# Hand-squeezed caulking gun for 300 ml cartridges

## Who needs it
Decorators, window fitters and home owners who press sealant from rigid cartridges. It sells through DIY chains, where weight and price decide.

## It must fit
- The standard cartridge: 49 mm outside, 46 mm bore, 215.5 mm long, nozzle thread 14.7 mm. It has its own piston.
- A carton of 360 x 200 x 65 mm inside, with the gun closed up.
- A 25 mm ladder rung, to hang from.

## What it must do
- Push with at least 800 N for a 200 N squeeze at the end of the trigger.
- Empty 300 ml in no more than 30 full squeezes.
- Keep its push between squeezes, and let go by the thumb of the gripping hand.
- Open the cartridge's foil without another tool (up to 30 N).

## Strength and handling
- Everything that carries the push takes 1,500 N without lasting bend.
- The front end takes a 20 N sideways push without working loose.
- Grip open: at most 95 mm over the outsides of trigger and handle, at the trigger's end.
- Grip closed: at least 10 mm left between trigger and palm support.
- Mass: at most 450 g.
- Life: 500 cartridges, on damp, dusty sites and with oily hands.

## Business
- 200,000 a year.
- Factory cost: at most €3.00, for a shelf price near €10.

## The maker
- A hand-tool factory.
- Its tool room can look after only one tool with a moving side core for this product.
- Assembly: at most three minutes of hand work a gun, with no fitting or adjusting.

## Design

## What a cartridge asks of the hand

The 46 mm bore has 1,662 mm² of area, so 300 ml is 180 mm of piston travel. Thirty squeezes means at least 6 mm each. I allow 30% for friction and springs, so 800 N from 200 N needs a lever of 800 / (200 × 0.7) = 5.7:1 or more. I rate the gun at 1,000 N and check it at 1,500 N.

## Choosing the frame, the feed and the body

| Choice | Option | Result at the brief's limits |
|---|---|---|
| Frame | **Two flat rails, above and below** | Thrust runs midway between them, so they work in tension; 62 g |
| | One bar on one side | 1,500 N acts 30 mm off its centre; a 10 mm wide bar must be 9 mm thick and weighs 178 g, which takes the gun to about 510 g |
| | Half-barrel of sheet | 0.6 mm would carry the load but dents easily; 1 mm weighs 141 g and takes the gun to about 475 g; it also needs a forming tool |
| Feed | **Tilting plates on a smooth bar** | Any step length; bar used as drawn |
| | Toothed rod and pawl | At 3 mm pitch, some 73 teeth on every rod, and a part squeeze can waste nearly 3 mm |
| Body | **One casting** | Guides, pivot, handle and brake catch come in one piece |
| | Pressed halves | Separate guides and catch to place and join, against the three-minute limit |

The €3.00 limit settles the feed: plain bar needs no tooth cutting.

## Room to swing a cartridge in

The rails stand 51 mm apart for a 49 mm cartridge. From cup floor to body is 232 mm. The plunger disc takes 7 mm when drawn back, which leaves 225 mm clear, 9.5 mm more than the cartridge. Rod travel is 218 mm, and the disc ends 7 mm from the cup floor.

Each rail is 10 x 1.6 mm. At 1,500 N it carries 750 N across 4.8 x 1.6 mm beside a stud hole: 98 MPa, against 355 MPa yield.

## Gripping a bar that may be oily

The bar is a hexagon, 7 mm across flats. The plates bite its four slanted flats, and this wedge doubles the friction. The drive pin pushes 13.5 mm below the axis on a plate 4.5 mm thick, so the least friction that locks is about 4.5 / (4 × 13.5) = 0.08. A round bar would need 0.17. Oiled steel usually gives 0.1 or more.

Fully out, 218 mm of bar stands ahead of the body. As a column held firmly at the body and free in front, it buckles at about 1,540 N. The guides hold it less firmly than that, but the cartridge steadies the disc. A 6 mm bar would drop to 830 N.

A second plate, 3 mm thick, is the brake. Its top is caught by a lug on the body and a spring keeps it tilted, so the rod passes forward but not back. A stop ahead of its tab limits how far the rod can carry it to 0.8 mm. The thumb presses its tail to free the rod.

## Thrust, stroke and reach pull against each other

The drive pin is 15 mm from the pivot and the fingers' end about 94 mm, a ratio of 6.3:1. When the plate has bitten, 200 N gives 1,250 N at the pin, or about 880 N of thrust after the 30% loss. Later in the stroke the pin force rises to about 1,390 N.

The trigger turns 41°. The first 12° cock the plate; the rest advances the rod 7.4 mm. The brake may give back 0.8 mm, so a cartridge takes 25 to 28 squeezes.

Reach sets the trigger's length. One 10 mm longer would give about 970 N, but the open grip would measure about 100 mm. Taking 5 mm off its stroke at the tip would lose 0.7 mm a squeeze, and the worst case would become 31 squeezes. So I keep the stroke and the shorter trigger: its end flares forward, and the open grip measures about 91 mm, still under 95 mm with 2 mm of slack at the tip and 1.7 mm of pivot play.

A horn of the body stops the trigger inside its own channel, away from the fingers.

## Pieces, materials and processes

| Piece | Material | Process | What that asks of the shape |
|---|---|---|---|
| Body | Aluminium A380 | Die cast, drilled, powder coated | Parted on its centre plane, 3° draft, no side core |
| Rails (2) | Steel S355 | Pierced and cropped from strip, coated | Flat; 2.4 mm of metal round the holes |
| Front cup | Steel S355 | Drawn, trimmed, pierced, coated | 3 mm floor radius in 1.5 mm sheet |
| Push rod | Steel C45, cold drawn | Bent, end milled, zinc plated | Wide hook bend |
| Plunger disc | Steel S355 | Drawn, pierced, plated | Sloping wall |
| Trigger | Steel S355 | Blanked, pressed, pierced, coated | One thickness, no undercut |
| Pivot and drive pin | Steel C10C | Cold headed, plated | One rivet for both |
| Piercer rivet | Steel C10C | Cold headed, plated | Shoulder for the wire's eye |
| Drive and brake plates | Steel C45 | Blanked, hole broached, hardened, plated | Sharp hole edges, so no tumbling |
| Thumb cover | Polypropylene | Moulded | Pocket formed by the one side core |
| Piercer | Spring steel | Bent wire, plated | Open eye |
| Return and brake springs | Spring steel | Coiled, plated | Closed ends |

At 200,000 a year the casting die pays for itself by saving joints. Cast studs hold the rails, so no loose rivets are needed there. The springs and rivets are bought to drawing.

The cost limit also leaves the rod unhardened and running in bare aluminium guides.

## Everything threads onto the rod last

1. Lay the rails on the body's studs and peen them.
2. Slide on the cup, plug weld it to the rails, and coat the frame.
3. Rivet the piercer to the handle.
4. Fit the trigger with its pivot and drive pin.
5. Place the drive plate and return spring in the window.
6. Push the cover onto the brake plate; place plate and brake spring behind the body.
7. Feed the rod in from behind, pressing the thumb lever.
8. Rivet the disc to the rod's end, and stake the two lugs by the hook that stop the rod going forward.

## Check against the brief

The model that follows still lacks the changes I ask for to the brake lug and both plates' arches; both hold up its release.

| Target | Verdict |
|---|---|
| Cartridge fits | Met: 51 mm gap, 225 mm clear, 36 mm front opening |
| Carton | Met: 322 x 180 x 56 mm with the rod forward |
| 25 mm rung | Met once the rod is drawn back about 25 mm, so that the body clears the hook; this is 32 mm inside |
| 800 N from 200 N | To be tested: about 880 N expected |
| 30 squeezes | To be tested: 25 to 28 expected, more if the bar is drawn small, so its tolerance must be set |
| Holds, thumb release | To be tested: I expect about 70 N of thumb force with 300 N left on the rod, but some 200 N at full thrust, so the plate needs a longer tail or proof that the push drops first |
| Foil, 30 N | To be tested: the wire buckles at about 85 N, but only friction holds it against a sideways push; if it swings, the eye must grip harder |
| 1,500 N without lasting bend | Missed in part, see below |
| 20 N sideways | To be tested: 220 N across each stud is only 220 / (5.2 × 1.6) = 26 MPa, but A380 is brittle and the peened heads may crack; if so, steel rivets must replace the studs |
| Open grip 95 mm | Met as drawn: about 91 mm; 94.7 mm with slack and pivot play, so making tolerances still have to be added up |
| 10 mm when closed | Met: 12.7 mm, about 11 mm with pivot play |
| 450 g | Met: 395 g, of which the rod is 117 g and the rails 62 g |
| 500 cartridges | To be tested |
| €3.00 | Not costed; plain bar, strip rails, a shared rivet and bare guides serve it |
| One tool with a side core | Met: the thumb cover's |
| Three minutes | To be timed; 16 pieces, none adjusted |

Weak spots:

- **Brake lug.** Rails bear 1,500 N, and so do the studs: 1,500 / (4 × 19.6) = 19 MPa in shear. The root of the cast lug does not: I estimate 180 MPa in a small spot at 1,000 N, against 160 MPa yield, so it takes a slight set. At 1,500 N that becomes 270 MPa, so the root must be made deeper and rounder until it stays below yield; this may take room from the hook.
- **Plate holes.** At 1,500 N I estimate 1,400 to 1,500 MPa in their arches, at or just above their yield, so they may take a slight set. Both plates need more metal round the arches; how much has to be worked out, as a taller drive plate cocks later.
- **Push rod.** Fully out, on guides about 47 mm apart, it buckles at about 1,340 N unless the cartridge steadies the disc. How far it does has to be worked out; if too little, the bar must be thicker.
- **Plunger disc.** Its flat middle sees 300 MPa or more at 1,500 N, against 355 MPa yield; the peak has to be worked out, and the sheet made thicker if it yields.
- **Drive pin.** It is soft, and 1,500 N of thrust puts 1,500 / 0.7 = 2,140 N on it. A 5 mm shank would see 1,070 × 5.15 / 12.3 = 450 MPa in bending and stay bent. The 6 mm shank sees 1,070 × 5.15 / 21.2 = 260 MPa, against a yield of about 300 MPa for headed wire; to be tested.
- **Cup, trigger and pivot.** Not shown at 1,500 N, which puts about 2,140 + 340 = 2,480 N on the pivot; their stresses are still to be calculated.
- **Wear.** The plates mark the rod, and the guides wear with the years. If 500 cartridges in dust and damp make the plates slip or the rod bind, the rod must be hardened or the guides bushed.
- **Grip position.** Squeezed at mid-trigger, 200 N gives only about 530 N.

design.py (build123d, millimetres) builds the pieces and their assembly, and ends with product, the parts list, where each made piece names the folder of its shop programs. Its other words: bodies: what moves as one, the first standing still; joins: how the copies of a body hold; joints: a tree, each at 0 in the pose drawn; after: joints that move first; holds_by: the pair that keeps a setting, or hand, or load; stops: copies that meet at the end of a range; followers: pushed along until they touch; springs: their two ends; order: each copy with the way it comes from, and how far; show: about six seconds of the product at work; stands: false if it is held, hung or bolted down; set: formed after fitting; yearly: how many are made in a year; spec: the ratings, loads, sizes and flows of such a product; turn: leaves its place by turning.

FILE: design.py
"""Skeleton-frame caulking gun. Side-view sizes are x (rearward from the body's front edge) and z (up from the rod's axis)."""
from functools import cache
from math import atan, cos, pi, radians, sin, tan

from build123d import *


# Frame: takes the standard 300 ml cartridge, 49 outside, 46 bore, 215.5 long
WORKING_LENGTH, SEAT = 232, 25.5
RAIL_W, RAIL_T, RAIL_FRONT, RAIL_REAR = 10, 1.6, -229, 22.5
SEAT_END, SEAT_CROWN = 23, 0.15  # the drafted seat loses its crown, which leaves a flat land
STUDS, STUD_D = (6.5, 17.5), 5  # the trigger's nose passes between the lower pair
STUD_HEAD_D, STUD_HEAD_H = 7, 1.6
STUD_HOLE = 5.2  # peening swells the studs until they fill the rails' holes
CUP_D, CUP_T, CUP_DEPTH, CUP_R, CUP_CHANNEL_W = 52, 1.5, 14.5, 3, 13
CUP_DIE_R, CUP_FLARE = 5, 2  # the rim is trimmed so far into the radius of the draw
CUP_OPENING = 36
PLUG_D, PLUG_X = 4, 7.5

# Body
DRAFT, ROOT_R = 3, 0.8
WEB, TOP_W, LOWER_W, GRIP_W, GRIP_TIP_W = 4, 9, 10, 15.5, 8.5
LUG_W, LUG_UNDER, LUG_LEAN, FIN_W = 15, 13.1, 19, 6
TAB_STOP_Z, TAB_PLAY = 10.5, 0.8  # a nose ahead of the brake plate's tab keeps the plate from riding forward with the rod
GRIP_END = -133
WINDOW_FRONT, WINDOW_REAR, WINDOW_TOP, WINDOW_KNEE, WINDOW_BOTTOM = 6.5, 39, 15, -9, -21
WINDOW_R = 3  # the loaded corners are rounded, not square
POST_FRONT, POST_REAR, POST_STEP, SLOT_END = 47.2, 52.9, 6, 47.5
GUIDE_D, GUIDE_BOSS_D = 8.5, 12.5
PIVOT = (38, -28.5)
PIVOT_HOLE, PIVOT_BOSS_D, PIVOT_BOSS_W = 6.1, 12, 12
POCKET_AT, POCKET_D = (45.5, -22), 5  # cores out the post's foot
NUB_Z, NUB_D = -19.5, 3
PAD_W, RIB_W, RIB_FRONT = 11, 10.5, 45
HORN_TIP, HORN_W, HORN_L = (22, -55.5), 7, 15  # a horn of the web, widened at its end, stops the trigger inside its channel

# Push rod, and the disc that enters the cartridge's 46 bore
ROD_AF, ROD_FRONT = 7, -190.5
HOOK_X, HOOK_R, HOOK_ANGLE, HOOK_END = 93, 19.5, 152, 16
STAKE_X, STAKE_L, STAKE_W, STAKE_H = 90, 2.5, 3, 0.8
SPIGOT_D, SPIGOT_HEAD_D, SPIGOT_HEAD_H = 5, 6.5, 1.5
SHOULDER_D = 6.4  # a cone from here leads the rod through plates, springs and guides
DISC_D, DISC_T, DISC_DEPTH, DISH_TOP_D, DISH_FOOT_D, DISH_R = 40, 1.5, 7, 17, 28, 3

# Trigger and its two rivets
TRIGGER_W, TRIGGER_T = 16.6, 1.8
PIN_D, PIN_TAIL_D, UPSET_D = 6, 4, 6
PIN_HEAD_D, HEAD_H = 8.5, 1.2
RIVET_PLAY, COATED_PLAY, LEAD_IN = 0.1, 0.3, 0.3  # the trigger's holes leave room for its powder coat
DRIVE_PIN = (WINDOW_REAR + PIN_D / 2, -14)
SLACK, SQUEEZE = -1.5, 41  # from the lower rail to the horn, which keeps the cheeks over 12 mm from the palm flange
TRIGGER_TOP = -SEAT - RAIL_T - 0.7  # clear of the rail, so that the drive plate always seats square
SPINE_TOP, SPINE_LEAN = (11.7, -27.3), 18
SPINE = [(13, 80, 13), (36, 40, 25)]  # a straight, then radius and angle of a forward bend

# Drive plate and return spring
PLATE_T, PLATE_W, PLATE_TOP, PLATE_NECK, TAIL_W, TAIL_END = 4.5, 19, 10, -7, 9, -19.5
COCK, TAKE_UP = 7, 12  # the plate cocks on the rod in the trigger's first degrees
ARCH_R, HOLE_CORNER_R = 2.2, 0.6  # both plates' holes arch over and under the rod
RETURN_D, RETURN_WIRE, RETURN_FITTED = 12, 1.2, WINDOW_REAR - PLATE_T - WINDOW_FRONT

# Brake plate, its spring and its cover
BRAKE_X, BRAKE_TILT, RELEASE = 62.5, 13, 6
BRAKE_T, BRAKE_W, BRAKE_TAB_W, BRAKE_TOP, BRAKE_SHOULDER, BRAKE_END = 3, 20, 10, 12, 7.5, -29.5
BRAKE_SPRING_D, BRAKE_WIRE = 10.4, 0.8
COVER_WALL, COVER_TOP, COVER_PLAY, COVER_END = 1.3, -7, 0.15, BRAKE_END - 0.3  # the pip locates it, not the pocket's end
COVER_RELIEF_L, COVER_RELIEF_W, COVER_RELIEF_DEPTH = 11.5, 11, 0.3
PIP_Z, PIP_D, PIP_H = -15, 3, 1  # the snap between plate and cover, which catches by 0.7
CRUSH_X, CRUSH_D, CRUSH = 6, 1.2, 0.05  # two crush ribs on each broad wall of the pocket grip the plate

# Piercer
PIERCER_AT, PIERCER_LEAN, PIERCER_L, PIERCER_SWING = (45, -41), 10.6, 83, 60.8
WIRE_D, EYE_R, EYE_ANGLE, NECK_ANGLE, POINT = 2.2, 4.1, 280, 60, 0.8
EYE_SEAT_D, EYE_PLAY = 6.1, 0.1  # the rivet's shoulder springs the eye open, which keeps the wire where it is set
EYE_FREE = 2  # the eye is wound so many degrees tighter still

UP = (Align.CENTER, Align.CENTER, Align.MIN)


def turned(point, angle, about=(0, 0)):
    """A point of the side view, turned anticlockwise."""
    x, z, a = point[0] - about[0], point[1] - about[1], radians(angle)
    return about[0] + x * cos(a) - z * sin(a), about[1] + x * sin(a) + z * cos(a)


CATCH = turned((BRAKE_X + BRAKE_T / 2, BRAKE_TOP), BRAKE_TILT, (BRAKE_X, 0))  # where the brake plate bears on the lug


def on_brake(back, up, pressed=0):
    """A point of the brake plate, measured from the middle of its hole."""
    return turned(turned((BRAKE_X + back, up), BRAKE_TILT, (BRAKE_X, 0)), -pressed, CATCH)


TAB_STOP_X = on_brake(-BRAKE_T / 2, TAB_STOP_Z)[0] - TAB_PLAY
ADVANCE = DRIVE_PIN[0] - turned(DRIVE_PIN, SQUEEZE, PIVOT)[0]
STEP = turned(DRIVE_PIN, TAKE_UP, PIVOT)[0] - turned(DRIVE_PIN, SQUEEZE, PIVOT)[0]  # the rod's advance a squeeze
BRAKE_FITTED = on_brake(-BRAKE_T / 2, BRAKE_SPRING_D / 2 + 0.5)[0] - POST_REAR
NUB_END = on_brake(-BRAKE_T / 2 - COVER_PLAY - COVER_WALL, NUB_Z + 1, RELEASE)[0]
ROD_AHEAD = STAKE_X - on_brake(BRAKE_T / 2, 0.8, RELEASE)[0]

# Side views: corners as (x, z) or (x, z, radius)
WEB_SIDE = [(0, SEAT - 1), (24, SEAT - 1), (51, 17.5), (51, -20), (60.5, -45), (55, -62), (64, -129), (57.2, -129), (37.5, -43.5, 1.5),
            (*HORN_TIP, 1), (25, 1 - SEAT), (0, 1 - SEAT)]  # between the trigger's cheeks
TOP_FLANGE = [(0, SEAT + SEAT_CROWN), (SEAT_END, SEAT + SEAT_CROWN), (SEAT_END, SEAT + RAIL_T), (51, 19.5), (51, 0), (POST_FRONT + 1, 0),
              (POST_FRONT + 1, 17.5, 1.5), (SEAT_END, SEAT - 2, 10), (0, SEAT - 2)]
LUG = [(POST_FRONT, 20.2, 1), (65.3, 17.4, 3), (65, 9.5, 1), (*turned((CATCH[0], 9.5), LUG_LEAN, CATCH), 1),
       (*turned((CATCH[0], LUG_UNDER), LUG_LEAN, CATCH), 1.5), (POST_REAR, LUG_UNDER, 2), (POST_REAR, POST_STEP - 2), (POST_FRONT, POST_STEP - 2)]
FIN = [(44, 20.7), (64.3, 20.7, 4.5), (64.3, 15), (55, 15)]
TAB_STOP = [(51, TAB_STOP_Z - 0.5), (TAB_STOP_X, TAB_STOP_Z, 0.8), (TAB_STOP_X, 8, 0.8), (51, 6.5)]
LOWER_FLANGE = [(0, -SEAT - SEAT_CROWN), (SEAT_END, -SEAT - SEAT_CROWN), (SEAT_END, -SEAT - RAIL_T), (36, -SEAT - RAIL_T), (56.5, -36),
                (55.5, -32.5), (33, 2.5 - SEAT, 10), (0, 2.5 - SEAT)]
GRIP_FLANGE = [(POST_REAR, POST_STEP), (POST_REAR, -20, 20), (63.5, -45.5, 9), (57, -62, 15), (67.5, GRIP_END, 4.5), (57.5, GRIP_END, 3),
               (56.2, -126.5), (62, -128, 1.2), (52.7, -61.5, 19), (58.7, -45, 5), (49, -20.5, 24), (POST_FRONT, -5, 10), (POST_FRONT, POST_STEP)]
CORNER_PAD = [(32.5, 7.5, 1.5), (42, 7.5, 1.5), (42, 17.8, 1.5), (32.5, 17.8, 1.5)]
POST_RIB = [(RIB_FRONT, 19, 1.5), (RIB_FRONT, -7, 3), (39, -13), (39, -26), (51, -26, 2), (51, 19)]  # reaches in between the cheeks
TRIGGER_SIDE = [(-45, TRIGGER_TOP), (SPINE_TOP[0] + 3, TRIGGER_TOP, 5), (19, -28.8, 2), (21, -31.7, 3), (27.8, -31.7, 4.5), (31, -21, 20),
                (39, -7.6, 5), (47, -9.6, 5), (49.3, -28, 18), (38, -42.7, 20), (15.5, -52.5, 45), (-11.7, -98, 15),
                (-22, -103, 10), (-45, -87)]  # the notch ahead of the pivot is kept shallow, for strength


def outline(corners):
    """A face from corners (x, y) or (x, y, radius)."""
    with BuildSketch() as sketch:
        Polygon(*[c[:2] for c in corners], align=None)
        for x, y, r in (c for c in corners if len(c) > 2):
            fillet(sketch.vertices().sort_by_distance((x, y, 0))[0], r)
    return sketch.face()


def disc(at, d):
    return Pos(at) * Face(Wire.make_circle(d / 2))


def wall(face, width, edge=0.0, taper=0.0, lean=DRAFT):
    """One side of a cast wall, drafted from the parting plane. With a taper it narrows downward from the rear guide."""
    with BuildPart() as part:
        extrude(Plane.XZ * face, width / 2, dir=(0, -1, 0))
        draft([f for f in faces() if abs(f.normal_at().Y) < 0.1], Plane.XZ, lean)
        if taper:
            split(bisect_by=Plane((0, -width / 2, POST_STEP + 1), z_dir=(0, 1, taper)))
        if edge:
            fillet(faces().sort_by(Axis.Y)[0].edges(), edge)
    return part.part


def roots(part):
    """The sharp edges where walls rise from the web."""
    sides = [f for f in part.faces() if f.center().Y < -WEB / 2 and abs(f.normal_at().Y) < 0.1]
    return [e for f in sides for e in f.edges() if all(abs((e @ t).Y + WEB / 2) < 1e-4 for t in (0, 0.5, 1))]


def window():
    """The body's window, with the rod's slot and a notch that clears the drive pin."""
    pin_x, pin_z = DRIVE_PIN
    slot, notch = GUIDE_D / 2 + 0.25, PIN_D / 2 + 1.2
    with BuildSketch() as sketch:
        with BuildLine():
            top = Polyline((WINDOW_FRONT, WINDOW_KNEE), (WINDOW_FRONT, WINDOW_TOP), (WINDOW_REAR, WINDOW_TOP), (WINDOW_REAR, slot),
                           (SLOT_END, slot), (SLOT_END, -slot), (WINDOW_REAR, -slot), (WINDOW_REAR, pin_z + notch), (pin_x, pin_z + notch))
            bay = CenterArc(DRIVE_PIN, notch, 90, -135)
            floor = Polyline(bay @ 1, (WINDOW_REAR - 1, WINDOW_BOTTOM), (29, WINDOW_BOTTOM))
            TangentArc(floor @ 1, top @ 0, tangent=(-1, 0))
        make_face()
        for x, z, r in ((WINDOW_FRONT, WINDOW_TOP, 1.5), (WINDOW_REAR, WINDOW_TOP, WINDOW_R), (SLOT_END, slot, WINDOW_R), (SLOT_END, -slot, WINDOW_R)):
            fillet(vertices().sort_by_distance((x, z, 0))[0], r)
    return sketch.face()


@cache
def body_casting():
    """The body as it leaves the die, less its studs."""
    with BuildPart() as guide:
        with BuildSketch(Plane.YZ):
            Circle(GUIDE_BOSS_D / 2)
            Rectangle(WEB - 0.4, 2 * GUIDE_BOSS_D)
            fillet(vertices().filter_by(lambda v: 1 < abs(v.Y) < GUIDE_BOSS_D / 2), 5)
        extrude(amount=WINDOW_FRONT)
        add(wall(outline([(0, -SEAT), (WINDOW_FRONT, -SEAT), (WINDOW_FRONT, SEAT), (0, SEAT)]), GRIP_W), mode=Mode.INTERSECT)
    with BuildPart() as body:
        add(wall(outline(WEB_SIDE), WEB))
        add(wall(outline(TOP_FLANGE), TOP_W, 0.6))
        add(wall(outline(LOWER_FLANGE), LOWER_W, 0.6))
        add(wall(outline(GRIP_FLANGE), GRIP_W, 1.6, (GRIP_W - GRIP_TIP_W) / 2 / (POST_STEP - GRIP_END)))
        add(wall(outline(POST_RIB), RIB_W, 0.6))
        add(wall(outline(CORNER_PAD), PAD_W, 0.6))
        add(wall(outline(WEB_SIDE) & disc(HORN_TIP, 2 * HORN_L), HORN_W))
        fillet(roots(body.part), ROOT_R)
        add(make_trigger().rotate(Axis((PIVOT[0], 0, PIVOT[1]), (0, -1, 0)), SQUEEZE), mode=Mode.SUBTRACT)  # crowns the horn to fit the channel
        add(wall(disc(PIVOT, PIVOT_BOSS_D), PIVOT_BOSS_W, 0.6))
        add(wall(outline(LUG), LUG_W, 0.6))
        add(wall(outline(FIN), FIN_W, 0.8))
        add(wall(outline(TAB_STOP), WEB, 0.5))
        add(wall(window(), GRIP_W + 1, lean=-DRAFT), mode=Mode.SUBTRACT)
        add(Pos(Y=-(GRIP_W + WEB) / 2) * wall(disc(POCKET_AT, POCKET_D), GRIP_W, ROOT_R).mirror(Plane.XZ), mode=Mode.SUBTRACT)
        add(guide.part)
        with Locations((0, 0, SEAT + 1), (0, 0, -SEAT - 1)):  # the rails' lands
            Box(2 * SEAT_END, RAIL_W, 2, mode=Mode.SUBTRACT)
        mirror(about=Plane.XZ)
        with BuildSketch(Plane.YZ.offset(POST_REAR - 1)), Locations((0, NUB_Z)):  # stops the pressed brake plate
            Circle(NUB_D / 2)
        extrude(amount=NUB_END - POST_REAR + 1)
        fillet(faces().filter_by(Plane.YZ).sort_by_distance((NUB_END, 0, NUB_Z))[0].edges(), 0.8)
    return body.part


def peened(d, length, head_d, head_h, as_set, fills=None):
    """A stud or rivet tail that stands on z = 0: upset to a head and to the hole it fills, or the chamfered stub of the same volume."""
    with BuildPart() as tail:
        Cylinder((fills or d) / 2, length, align=UP)
        with Locations((0, 0, length)):
            Cylinder(head_d / 2, head_h, align=UP)
        fillet(edges().sort_by(Axis.Z)[-1], 0.6 * head_h)
    if as_set:
        return tail.part
    with BuildPart() as stub:
        Cylinder(d / 2, tail.part.volume / (pi * d * d / 4) + 2 * LEAD_IN ** 2 / d, align=UP)
        chamfer(edges().sort_by(Axis.Z)[-1], LEAD_IN)
    return stub.part


def studs(as_set):
    """Two on each rail seat."""
    stud = peened(STUD_D, RAIL_T, STUD_HEAD_D, STUD_HEAD_H, as_set, fills=STUD_HOLE)
    return [Location((x, 0, side * SEAT), (90 - 90 * side, 0, 0)) * stud for x in STUDS for side in (1, -1)]


def make_body(as_set=True):
    with BuildPart() as body:
        add(body_casting())
        add(studs(as_set))
        with BuildSketch(Plane.YZ):
            Circle(GUIDE_D / 2)
        extrude(amount=POST_REAR + 1, mode=Mode.SUBTRACT)
        with BuildSketch(Plane.XZ):
            add([disc(PIVOT, PIVOT_HOLE), disc(PIERCER_AT, PIN_TAIL_D + RIVET_PLAY)])
        extrude(amount=GRIP_W, both=True, mode=Mode.SUBTRACT)
    return body.part


def make_rail():
    with BuildPart() as rail:
        with BuildSketch():
            with Locations(((RAIL_FRONT + RAIL_REAR) / 2, 0)):
                Rectangle(RAIL_REAR - RAIL_FRONT, RAIL_W)
            with Locations(*[(x, 0) for x in STUDS]):
                Circle(STUD_HOLE / 2, mode=Mode.SUBTRACT)
        extrude(amount=RAIL_T)
    return rail.part


def cup_form(grown, depth):
    """The room inside the cup, grown by so much: a round wall with a channel for each rail. The floor lies at z = 0."""
    flat, top = CUP_CHANNEL_W / 2, SEAT + RAIL_T
    with BuildPart() as form:
        with BuildSketch(Plane.XY.offset(-grown)):
            Circle(CUP_D / 2)
            for side in (1, -1):
                add(outline([(side * top, -flat, 3.5), (side * top, flat, 3.5), (side * (top - 7), flat + 7), (side * (top - 7), -flat - 7)]))
            fillet(vertices().filter_by(lambda v: abs(Vector(v.X, v.Y).length - CUP_D / 2) < 1e-4 and abs(v.Y) > 1), 4)
            if grown:
                offset(amount=grown)
        extrude(amount=depth + grown)
        fillet(faces().sort_by(Axis.Z)[0].edges(), CUP_R + grown)
    return form.part


def cup_die(grown):
    """All that lies outside the drawn cup's outer face (grown by its wall) or inner face, with the radius at its mouth."""
    radius = CUP_DIE_R + CUP_T - grown
    top = CUP_DEPTH - CUP_T - CUP_FLARE + radius
    with BuildPart() as die:
        with Locations((0, 0, -15)):
            Cylinder(60, top + 15, align=UP)
        add(cup_form(grown, top + 1), mode=Mode.SUBTRACT)
        fillet(faces().sort_by(Axis.Z)[-1].inner_wires()[0].edges(), radius)
    return die.part


def make_front_cup():
    with BuildPart() as cup:
        add(cup_die(0))
        add(cup_die(CUP_T), mode=Mode.SUBTRACT)
        split(bisect_by=Plane.XY.offset(CUP_DEPTH - CUP_T), keep=Keep.BOTTOM)
        Cylinder(CUP_OPENING / 2, 4 * CUP_T, mode=Mode.SUBTRACT)
        with Locations((0, 0, PLUG_X)):  # for the plug welds
            Cylinder(PLUG_D / 2, 3 * SEAT, rotation=(0, 90, 0), mode=Mode.SUBTRACT)
    return cup.part


def make_push_rod(as_set=True):
    bend_end = turned((HOOK_X, 0), HOOK_ANGLE, (HOOK_X, HOOK_R))
    with BuildPart() as rod:
        with BuildLine(Plane.XZ):
            Line((ROD_FRONT, 0), (HOOK_X, 0))
            CenterArc((HOOK_X, HOOK_R), HOOK_R, -90, HOOK_ANGLE)
            PolarLine(bend_end, HOOK_END, HOOK_ANGLE)
        with BuildSketch(Plane.YZ.offset(ROD_FRONT)):
            RegularPolygon(ROD_AF / 2, 6, major_radius=False)
        sweep()
        with BuildSketch(Plane.XZ), Locations((ROD_FRONT, SHOULDER_D / 2)):
            Polygon((0, 0), (2, 2), (0, 2), align=None)
        revolve(axis=Axis.X, mode=Mode.SUBTRACT)
        add(Location((ROD_FRONT, 0, 0), (0, -90, 0)) * peened(SPIGOT_D, DISC_T, SPIGOT_HEAD_D, SPIGOT_HEAD_H, as_set))
        if as_set:  # forward stop: on each upper flat a lug, staked up from the nick ahead of it
            with Locations(Rot(X=60), Rot(X=-60)), Locations((STAKE_X + STAKE_L / 2, 0, (ROD_AF + STAKE_H) / 2)):
                Box(STAKE_L, STAKE_W, STAKE_H)
                with Locations((-STAKE_L, 0, -STAKE_H)):
                    Box(STAKE_L, STAKE_W, STAKE_H, mode=Mode.SUBTRACT)
    return rod.part


def dish_line(inner, reach):
    """The disc's outer or inner face as (r, z, radius), out to that reach. The rod's shoulder lies at z = 0."""
    rise, t = DISC_DEPTH - DISC_T, DISC_T * inner
    shift = t * tan(atan(2 * rise / (DISH_FOOT_D - DISH_TOP_D)) / 2)
    return [(0, t), (DISH_TOP_D / 2 - shift, t, DISH_R + DISC_T - t), (DISH_FOOT_D / 2 - shift, rise + t, DISH_R + t), (reach, rise + t)]


def make_plunger_disc():
    with BuildPart() as plunger:
        with BuildSketch(Plane.XZ):
            add(outline(dish_line(False, DISC_D / 2) + dish_line(True, DISC_D / 2)[::-1]))
        revolve(axis=Axis.Z)
        Cylinder((SPIGOT_D + RIVET_PLAY) / 2, 4 * DISC_T, mode=Mode.SUBTRACT)
    return plunger.part


def spine():
    """The trigger's front line, run on past both its ends."""
    way = Vector(0, 0, -1).rotate(Axis.Y, SPINE_LEAN)
    here = Vector(SPINE_TOP[0], 0, SPINE_TOP[1])
    with BuildLine() as line:
        start = here - way * 35
        for straight, radius, angle in SPINE:
            run = Line(start, here + way * straight)
            centre = run @ 1 + way.rotate(Axis.Y, 90) * radius
            start = here = centre - way.rotate(Axis.Y, 90 + angle) * radius
            TangentArc(run @ 1, here, tangent=way)
            way = way.rotate(Axis.Y, angle)
        Line(here, here + way * 12)
    return line.wire()


def channel(inset, depth=45):
    """The solid behind the trigger's outer face, or behind a face so far inside it."""
    path, nose, half = spine(), TRIGGER_W / 2, TRIGGER_W / 2 - inset
    with BuildPart() as solid:
        with BuildSketch(Plane(path @ 0, x_dir=(0, 1, 0), z_dir=path % 0)):
            with BuildLine():
                Polyline((half, nose), (half, depth), (-half, depth), (-half, nose))
                ThreePointArc((-half, nose), (0, inset), (half, nose))
            make_face()
        sweep(path=path)
    return solid.part


def make_trigger():
    with BuildPart() as trigger:
        add(channel(0))
        add(channel(TRIGGER_T), mode=Mode.SUBTRACT)
        extrude(Plane.XZ * outline(TRIGGER_SIDE), TRIGGER_W, both=True, mode=Mode.INTERSECT)
        for d, side in ((PIN_D, 1), (PIN_TAIL_D, -1)):
            with BuildSketch(Plane.XZ), Locations(PIVOT, DRIVE_PIN):
                Circle((d + COATED_PLAY) / 2)
            extrude(amount=side * TRIGGER_W, mode=Mode.SUBTRACT)
    return trigger.part

def rivet(d, shoulder, tail_l, as_set):
    """A flat-head shoulder rivet: the head lies below z = 0, the shank stands on it."""
    with BuildPart() as part:
        with Locations((0, 0, -HEAD_H)):
            Cylinder(PIN_HEAD_D / 2, HEAD_H, align=UP)
        fillet(edges().sort_by(Axis.Z)[0], 0.5)
        Cylinder(d / 2, shoulder, align=UP)
        add(Pos(Z=shoulder) * peened(PIN_TAIL_D, tail_l, UPSET_D, HEAD_H, as_set))
    return part.part

def make_trigger_rivet(as_set=True):
    """Pivot and drive pin. The far cheek is clamped between shoulder and upset, so that riveting doesn't close the cheeks."""
    return rivet(PIN_D, TRIGGER_W - TRIGGER_T, TRIGGER_T, as_set)


def make_piercer_rivet(as_set=True):
    """The shoulder seats on the web."""
    return rivet(EYE_SEAT_D, WIRE_D + EYE_PLAY, WEB, as_set)


def grip_hole(thickness, tilt):
    """A plate's hole, which bites the rod's four slanted flats at that tilt and arches over the other two.
    The wedge doubles the friction: both plates lock from a coefficient of about 0.08."""
    shift, squeeze = thickness / 2 * tan(radians(tilt)), cos(radians(tilt))
    wide, apex = (ROD_AF + shift * squeeze) / 3 ** 0.5, ROD_AF / squeeze + shift
    return [(wide, 0, HOLE_CORNER_R), (0, apex, ARCH_R), (-wide, 0, HOLE_CORNER_R), (0, -apex, ARCH_R)]


def plate_corners():
    head, tail = PLATE_W / 2, TAIL_W / 2
    half = [(tail, TAIL_END, 2), (tail, PLATE_NECK, 2), (head, PLATE_NECK, 2.4), (head, PLATE_TOP, 3)]
    return half + [(-x, y, r) for x, y, r in half[::-1]]


def make_drive_plate():
    with BuildPart() as plate:
        with BuildSketch():
            add(outline(plate_corners()))
            add(outline(grip_hole(PLATE_T, COCK)), mode=Mode.SUBTRACT)
        extrude(amount=PLATE_T)
    return plate.part


def brake_corners():
    wide, tab = BRAKE_W / 2, BRAKE_TAB_W / 2
    half = [(wide, BRAKE_END, wide - 1), (wide, BRAKE_SHOULDER - 2, 2), (tab, BRAKE_SHOULDER + 1.5, 2), (tab, BRAKE_TOP, 1)]
    return half + [(-x, y, r) for x, y, r in half[::-1]]


def make_brake_plate():
    with BuildPart() as plate:
        with BuildSketch():
            add(outline(brake_corners()))
            add(outline(grip_hole(BRAKE_T, BRAKE_TILT)), mode=Mode.SUBTRACT)
        extrude(amount=BRAKE_T)
        pip = Solid.make_cone(PIP_D / 2, PIP_D / 2 + PIP_H, PIP_H)  # embossed; snaps into the cover
        add(Pos(0, PIP_Z, -PIP_H) * pip)
        add(Pos(0, PIP_Z, BRAKE_T - PIP_H) * pip, mode=Mode.SUBTRACT)
    return plate.part


def cover_pocket(top):
    """The room for the brake plate's tail, up to that height: snug at its end, drafted toward its mouth, less the crush ribs."""
    wide, end, half = BRAKE_W / 2 + COVER_PLAY, COVER_END, BRAKE_T / 2 + COVER_PLAY
    opens = (top - end) * tan(radians(0.5))
    with BuildPart() as rib:
        with BuildSketch(Plane.XZ.offset(-end)):
            Circle(CRUSH_D / 2)
        extrude(amount=end - COVER_TOP + 1)
        chamfer(edges().sort_by(Axis.Y)[-1], CRUSH_D / 2 - 0.1)  # leads the plate in
    with BuildPart() as pocket:
        with BuildSketch(Plane.XY.offset(BRAKE_T / 2)):
            add(outline([(wide, end, wide - 1), (wide + opens, top), (-wide - opens, top), (-wide, end, wide - 1)]))
        extrude(amount=BRAKE_T, both=True)
        with BuildSketch(Plane.YZ), Locations((0, BRAKE_T / 2)):
            Polygon((end, -half), (top, -half - opens), (top, half + opens), (end, half), align=None)
        extrude(amount=BRAKE_W, both=True, mode=Mode.INTERSECT)
        with Locations(*[(x, 0, z) for x in (-CRUSH_X, CRUSH_X) for z in (CRUSH - CRUSH_D / 2, BRAKE_T - CRUSH + CRUSH_D / 2)]):
            add(rib.part, mode=Mode.SUBTRACT)
    return pocket.part


def make_thumb_cover():
    skin = COVER_PLAY + COVER_WALL
    wide, end, middle = BRAKE_W / 2 + skin, COVER_END - COVER_WALL, Plane.XY.offset(BRAKE_T / 2)
    with BuildPart() as cover:
        with BuildSketch(middle):
            add(outline([(wide, end, wide - 1), (wide, COVER_TOP, 1.2), (-wide, COVER_TOP, 1.2), (-wide, end, wide - 1)]))
        extrude(amount=BRAKE_T / 2 + skin, taper=2)
        fillet(faces().sort_by(Axis.Z)[-1].edges(), 0.8)
        mirror(about=middle)
        add(cover_pocket(COVER_TOP + 1), mode=Mode.SUBTRACT)
        with BuildSketch(Plane.XY.offset(-skin)), Locations((0, COVER_TOP)):  # shallow relief in the front face
            SlotOverall(COVER_RELIEF_L * 2, COVER_RELIEF_W, rotation=90)
        extrude(amount=COVER_RELIEF_DEPTH, mode=Mode.SUBTRACT)
        with BuildSketch(), Locations((0, PIP_Z)):  # takes the pip
            Circle(PIP_D / 2 + PIP_H)
        extrude(amount=-skin, mode=Mode.SUBTRACT)
    return cover.part


def make_piercer():
    """The eye lies about the origin, the point toward -y."""
    neck = (-EYE_R, -2 * EYE_R * sin(radians(NECK_ANGLE)))
    with BuildPart() as piercer:
        with BuildLine():
            Line((0, -PIERCER_L), (0, neck[1]))
            CenterArc(neck, EYE_R, 0, NECK_ANGLE)
            CenterArc((0, 0), EYE_R, 180 + NECK_ANGLE, -EYE_ANGLE)
        with BuildSketch(Plane.XZ.offset(PIERCER_L)):
            Circle(WIRE_D / 2)
        sweep()
        chamfer(faces().filter_by(GeomType.PLANE).edges(), POINT)
    return piercer.part


def coil(outer, wire, length):
    with BuildPart() as spring:
        Cylinder(outer / 2, length, align=UP)
        Cylinder(outer / 2 - wire, length, align=UP, mode=Mode.SUBTRACT)
    return spring.part


def make_return_spring():
    return coil(RETURN_D, RETURN_WIRE, RETURN_FITTED)


def make_brake_spring():
    return coil(BRAKE_SPRING_D, BRAKE_WIRE, BRAKE_FITTED)


def at(x, z=0, y=0):
    """A point of the side view in the product, whose handle ends at the floor."""
    return [x, y, z - GRIP_END]


if __name__ == "__main__":
    rail, trigger_rivet = make_rail(), make_trigger_rivet()
    gun = Location(at(0))
    on_rod = Plane.YZ.location
    brake = Location(at(BRAKE_X), (0, -BRAKE_TILT, 0)) * Pos(X=-BRAKE_T / 2) * on_rod
    across = Rot(X=-90)
    assembly = Compound(children=[
        gun * make_body(),  # Body-1
        Pos(at(0, SEAT)) * rail,  # Rail-1
        Pos(at(0, -SEAT)) * Rot(X=180) * rail,  # Rail-2
        Pos(at(-WORKING_LENGTH)) * Rot(Y=90) * make_front_cup(),  # Front cup-1
        gun * make_push_rod(),  # Push rod-1
        Pos(at(ROD_FRONT)) * Rot(Y=-90) * make_plunger_disc(),  # Plunger disc-1
        gun * make_trigger(),  # Trigger-1
        *[Pos(at(*p, -TRIGGER_W / 2)) * across * trigger_rivet for p in (PIVOT, DRIVE_PIN)],  # Trigger rivet
        Pos(at(WINDOW_REAR - PLATE_T)) * on_rod * make_drive_plate(),  # Drive plate-1
        Pos(at(WINDOW_FRONT)) * on_rod * make_return_spring(),  # Return spring-1
        brake * make_brake_plate(),  # Brake plate-1
        brake * make_thumb_cover(),  # Thumb cover-1
        Pos(at(POST_REAR)) * on_rod * make_brake_spring(),  # Brake spring-1
        Pos(at(*PIERCER_AT, -(WEB + WIRE_D) / 2)) * Rot(Y=-PIERCER_LEAN) * Rot(X=90) * make_piercer(),  # Piercer-1
        Pos(at(*PIERCER_AT, -WEB / 2 - WIRE_D - EYE_PLAY)) * across * make_piercer_rivet(),  # Piercer rivet-1
    ])

ORANGE = "#d9431f paint"
THRUST = 1000  # rated; rails and cup take 1.5 times as much without lasting bend
FORWARD, BACK, NEAR = [-1, 0, 0], [1, 0, 0], [0, -1, 0]
product = {
    "name": "Skeleton caulking gun",
    "yearly": 200000,
    "pieces": {  # the S355 is the cold-forming grade, S355MC, and the paint a powder coat
        "Body": {"folder": "body", "material": "aluminium A380", "finish": ORANGE, "set": True},
        "Rail": {"folder": "rail", "material": "structural steel S355", "finish": ORANGE},
        "Front cup": {"folder": "front_cup", "material": "structural steel S355", "finish": ORANGE},
        "Push rod": {"folder": "push_rod", "material": "steel C45", "finish": "zinc steel", "set": True},  # cold drawn
        "Plunger disc": {"folder": "plunger_disc", "material": "structural steel S355", "finish": "zinc steel"},
        "Trigger": {"folder": "trigger", "material": "structural steel S355", "finish": ORANGE},
        "Trigger rivet": {"folder": "trigger_rivet", "material": "cold-heading steel C10C", "finish": "zinc steel", "set": True},
        "Drive plate": {"folder": "drive_plate", "material": "steel C45", "finish": "zinc steel"},
        "Return spring": {"folder": "return_spring", "material": "spring steel", "finish": "zinc steel"},
        "Brake plate": {"folder": "brake_plate", "material": "steel C45", "finish": "zinc steel"},
        "Thumb cover": {"folder": "thumb_cover", "material": "PP", "finish": "black plastic"},
        "Brake spring": {"folder": "brake_spring", "material": "spring steel", "finish": "zinc steel"},
        "Piercer": {"folder": "piercer", "material": "spring steel", "finish": "zinc steel"},
        "Piercer rivet": {"folder": "piercer_rivet", "material": "cold-heading steel C10C", "finish": "zinc steel", "set": True},
    },
    "bodies": {
        "frame": ["Body-1", "Rail-1", "Rail-2", "Front cup-1", "Piercer rivet-1"],
        "trigger": ["Trigger-1", "Trigger rivet-1", "Trigger rivet-2"],
        "drive plate": ["Drive plate-1"],
        "rod": ["Push rod-1", "Plunger disc-1"],
        "brake": ["Brake plate-1", "Thumb cover-1"],
        "piercer": ["Piercer-1"],
    },
    "joins": [
        ["Body-1", "Rail-1", "stake"], ["Body-1", "Rail-2", "stake"],
        ["Front cup-1", "Rail-1", "weld"], ["Front cup-1", "Rail-2", "weld"],  # plug welds; the metal that fills the holes is left out
        ["Piercer rivet-1", "Body-1", "stake"],
        ["Trigger rivet-1", "Trigger-1", "stake"], ["Trigger rivet-2", "Trigger-1", "stake"],
        ["Push rod-1", "Plunger disc-1", "stake"],
        ["Thumb cover-1", "Brake plate-1", "snap"],
    ],
    "joints": [
        {"name": "squeeze", "type": "hinge", "on": "frame", "moves": "trigger", "at": at(*PIVOT), "axis": NEAR, "range": [SLACK, SQUEEZE]},
        # The plate rides on the rod. It slides from the start of a squeeze: only its full turn waits for the take-up
        {"name": "feed", "type": "turn-slide", "on": "frame", "moves": "drive plate", "at": at(WINDOW_REAR - PLATE_T / 2),
         "axis": FORWARD, "about": [0, 1, 0], "range": {"slide": [0, ADVANCE], "turn": [0, COCK]}, "after": {"squeeze": TAKE_UP}},
        # No pin: the plate's tab rocks on the body's lug, and the rod keeps it there
        {"name": "release", "type": "hinge", "on": "frame", "moves": "brake", "at": at(*CATCH), "axis": [0, 1, 0], "range": [0, RELEASE]},
        # The cocked drive plate carries the rod forward by STEP a squeeze, through the closed brake, and slides back alone.
        {"name": "push", "type": "slide", "on": "frame", "moves": "rod", "at": at(0), "axis": FORWARD, "range": [ROD_FRONT, ROD_AHEAD],
         "after": {"release": RELEASE}, "holds_by": ["Brake plate-1", "Push rod-1"]},
        {"name": "swing", "type": "hinge", "on": "frame", "moves": "piercer", "at": at(*PIERCER_AT), "axis": [0, 1, 0], "range": [0, PIERCER_SWING],
         "holds_by": ["Piercer rivet-1", "Piercer-1"]},
    ],
    "stops": [
        {"joint": "squeeze", "at": SLACK, "between": ["Trigger-1", "Rail-2"]},
        {"joint": "squeeze", "at": SQUEEZE, "between": ["Trigger-1", "Body-1"]},
        {"joint": "feed.slide", "at": 0, "between": ["Drive plate-1", "Body-1"]},
        {"joint": "feed.turn", "at": COCK, "between": ["Drive plate-1", "Push rod-1"]},
        {"joint": "release", "at": 0, "between": ["Brake plate-1", "Push rod-1"]},
        {"joint": "release", "at": RELEASE, "between": ["Thumb cover-1", "Body-1"]},
        {"joint": "push", "at": ROD_FRONT, "between": ["Plunger disc-1", "Body-1"]},
        {"joint": "push", "at": ROD_AHEAD, "between": ["Push rod-1", "Brake plate-1"]},
        {"joint": "swing", "at": 0, "between": ["Piercer-1", "Body-1"]},
        {"joint": "swing", "at": PIERCER_SWING, "between": ["Piercer-1", "Trigger-1"]},
    ],
    "followers": [{"joint": "feed.slide", "between": ["Drive plate-1", "Trigger rivet-2"], "toward": -1}],
    "springs": [
        {"copy": "Return spring-1", "from": ["frame", at(WINDOW_FRONT)], "to": ["drive plate", at(WINDOW_REAR - PLATE_T)]},
        {"copy": "Brake spring-1", "from": ["frame", at(POST_REAR)], "to": ["brake", at(POST_REAR + BRAKE_FITTED)]},
    ],
    "order": [
        {"put": ["Body-1"]},
        {"put": ["Rail-1"], "from": [0, 0, 1], "travel": 15},
        {"put": ["Rail-2"], "from": [0, 0, -1], "travel": 15},
        {"put": ["Front cup-1"], "from": FORWARD, "travel": 25},
        {"put": ["Piercer-1"], "from": NEAR, "travel": 20},
        {"put": ["Piercer rivet-1"], "from": NEAR, "travel": 20},
        {"put": ["Trigger-1"], "from": [0, 0, -1], "travel": 60},
        {"put": ["Trigger rivet-1", "Trigger rivet-2"], "from": NEAR, "travel": 30},
        {"put": ["Drive plate-1"], "path": [[-12, 0, 0], [0, -30, 0]]},
        {"put": ["Return spring-1"], "from": NEAR, "travel": 25},
        {"group": "lever", "steps": [{"put": ["Brake plate-1"]},
                                     {"put": ["Thumb cover-1"], "from": [sin(radians(BRAKE_TILT)), 0, -cos(radians(BRAKE_TILT))], "travel": 30}]},
        {"put": ["@lever"], "path": [[1.4, 0, -6], [30, 0, 0]]},
        {"put": ["Brake spring-1"], "from": NEAR, "travel": 25},
        {"put": ["Push rod-1"], "from": BACK, "travel": 270},
        {"put": ["Plunger disc-1"], "path": [[-12, 0, 0], [0, -50, 0]]},
    ],
    "show": [
        {"move": {"release": RELEASE}, "seconds": 0.4},
        {"move": {"push": -120}, "seconds": 1.2},
        {"move": {"release": 0}, "seconds": 0.3},
        *[step for n in (1, 2, 3, 4) for step in ({"move": {"squeeze": TAKE_UP, "feed.turn": COCK}, "seconds": 0.15},
                                                  {"move": {"squeeze": SQUEEZE, "push": n * STEP - 120}, "seconds": 0.6},
                                                  {"move": {"squeeze": 0, "feed.turn": 0}, "seconds": 0.4})],
    ],
    "stands": False,  # held in the hand, or hung by its hook
    "spec": {"grams": 395, "size": [350, None, None],
             "work": [{"drive": "squeeze", "by": "hand", "out": "feed.slide", "travel": 8, "newtons": 800}],
             "loads": [{"joint": "squeeze", "newtons": 200}, {"on": "Front cup-1", "newtons": THRUST, "way": FORWARD},
                       {"on": "Plunger disc-1", "newtons": THRUST, "way": BACK}]},
}
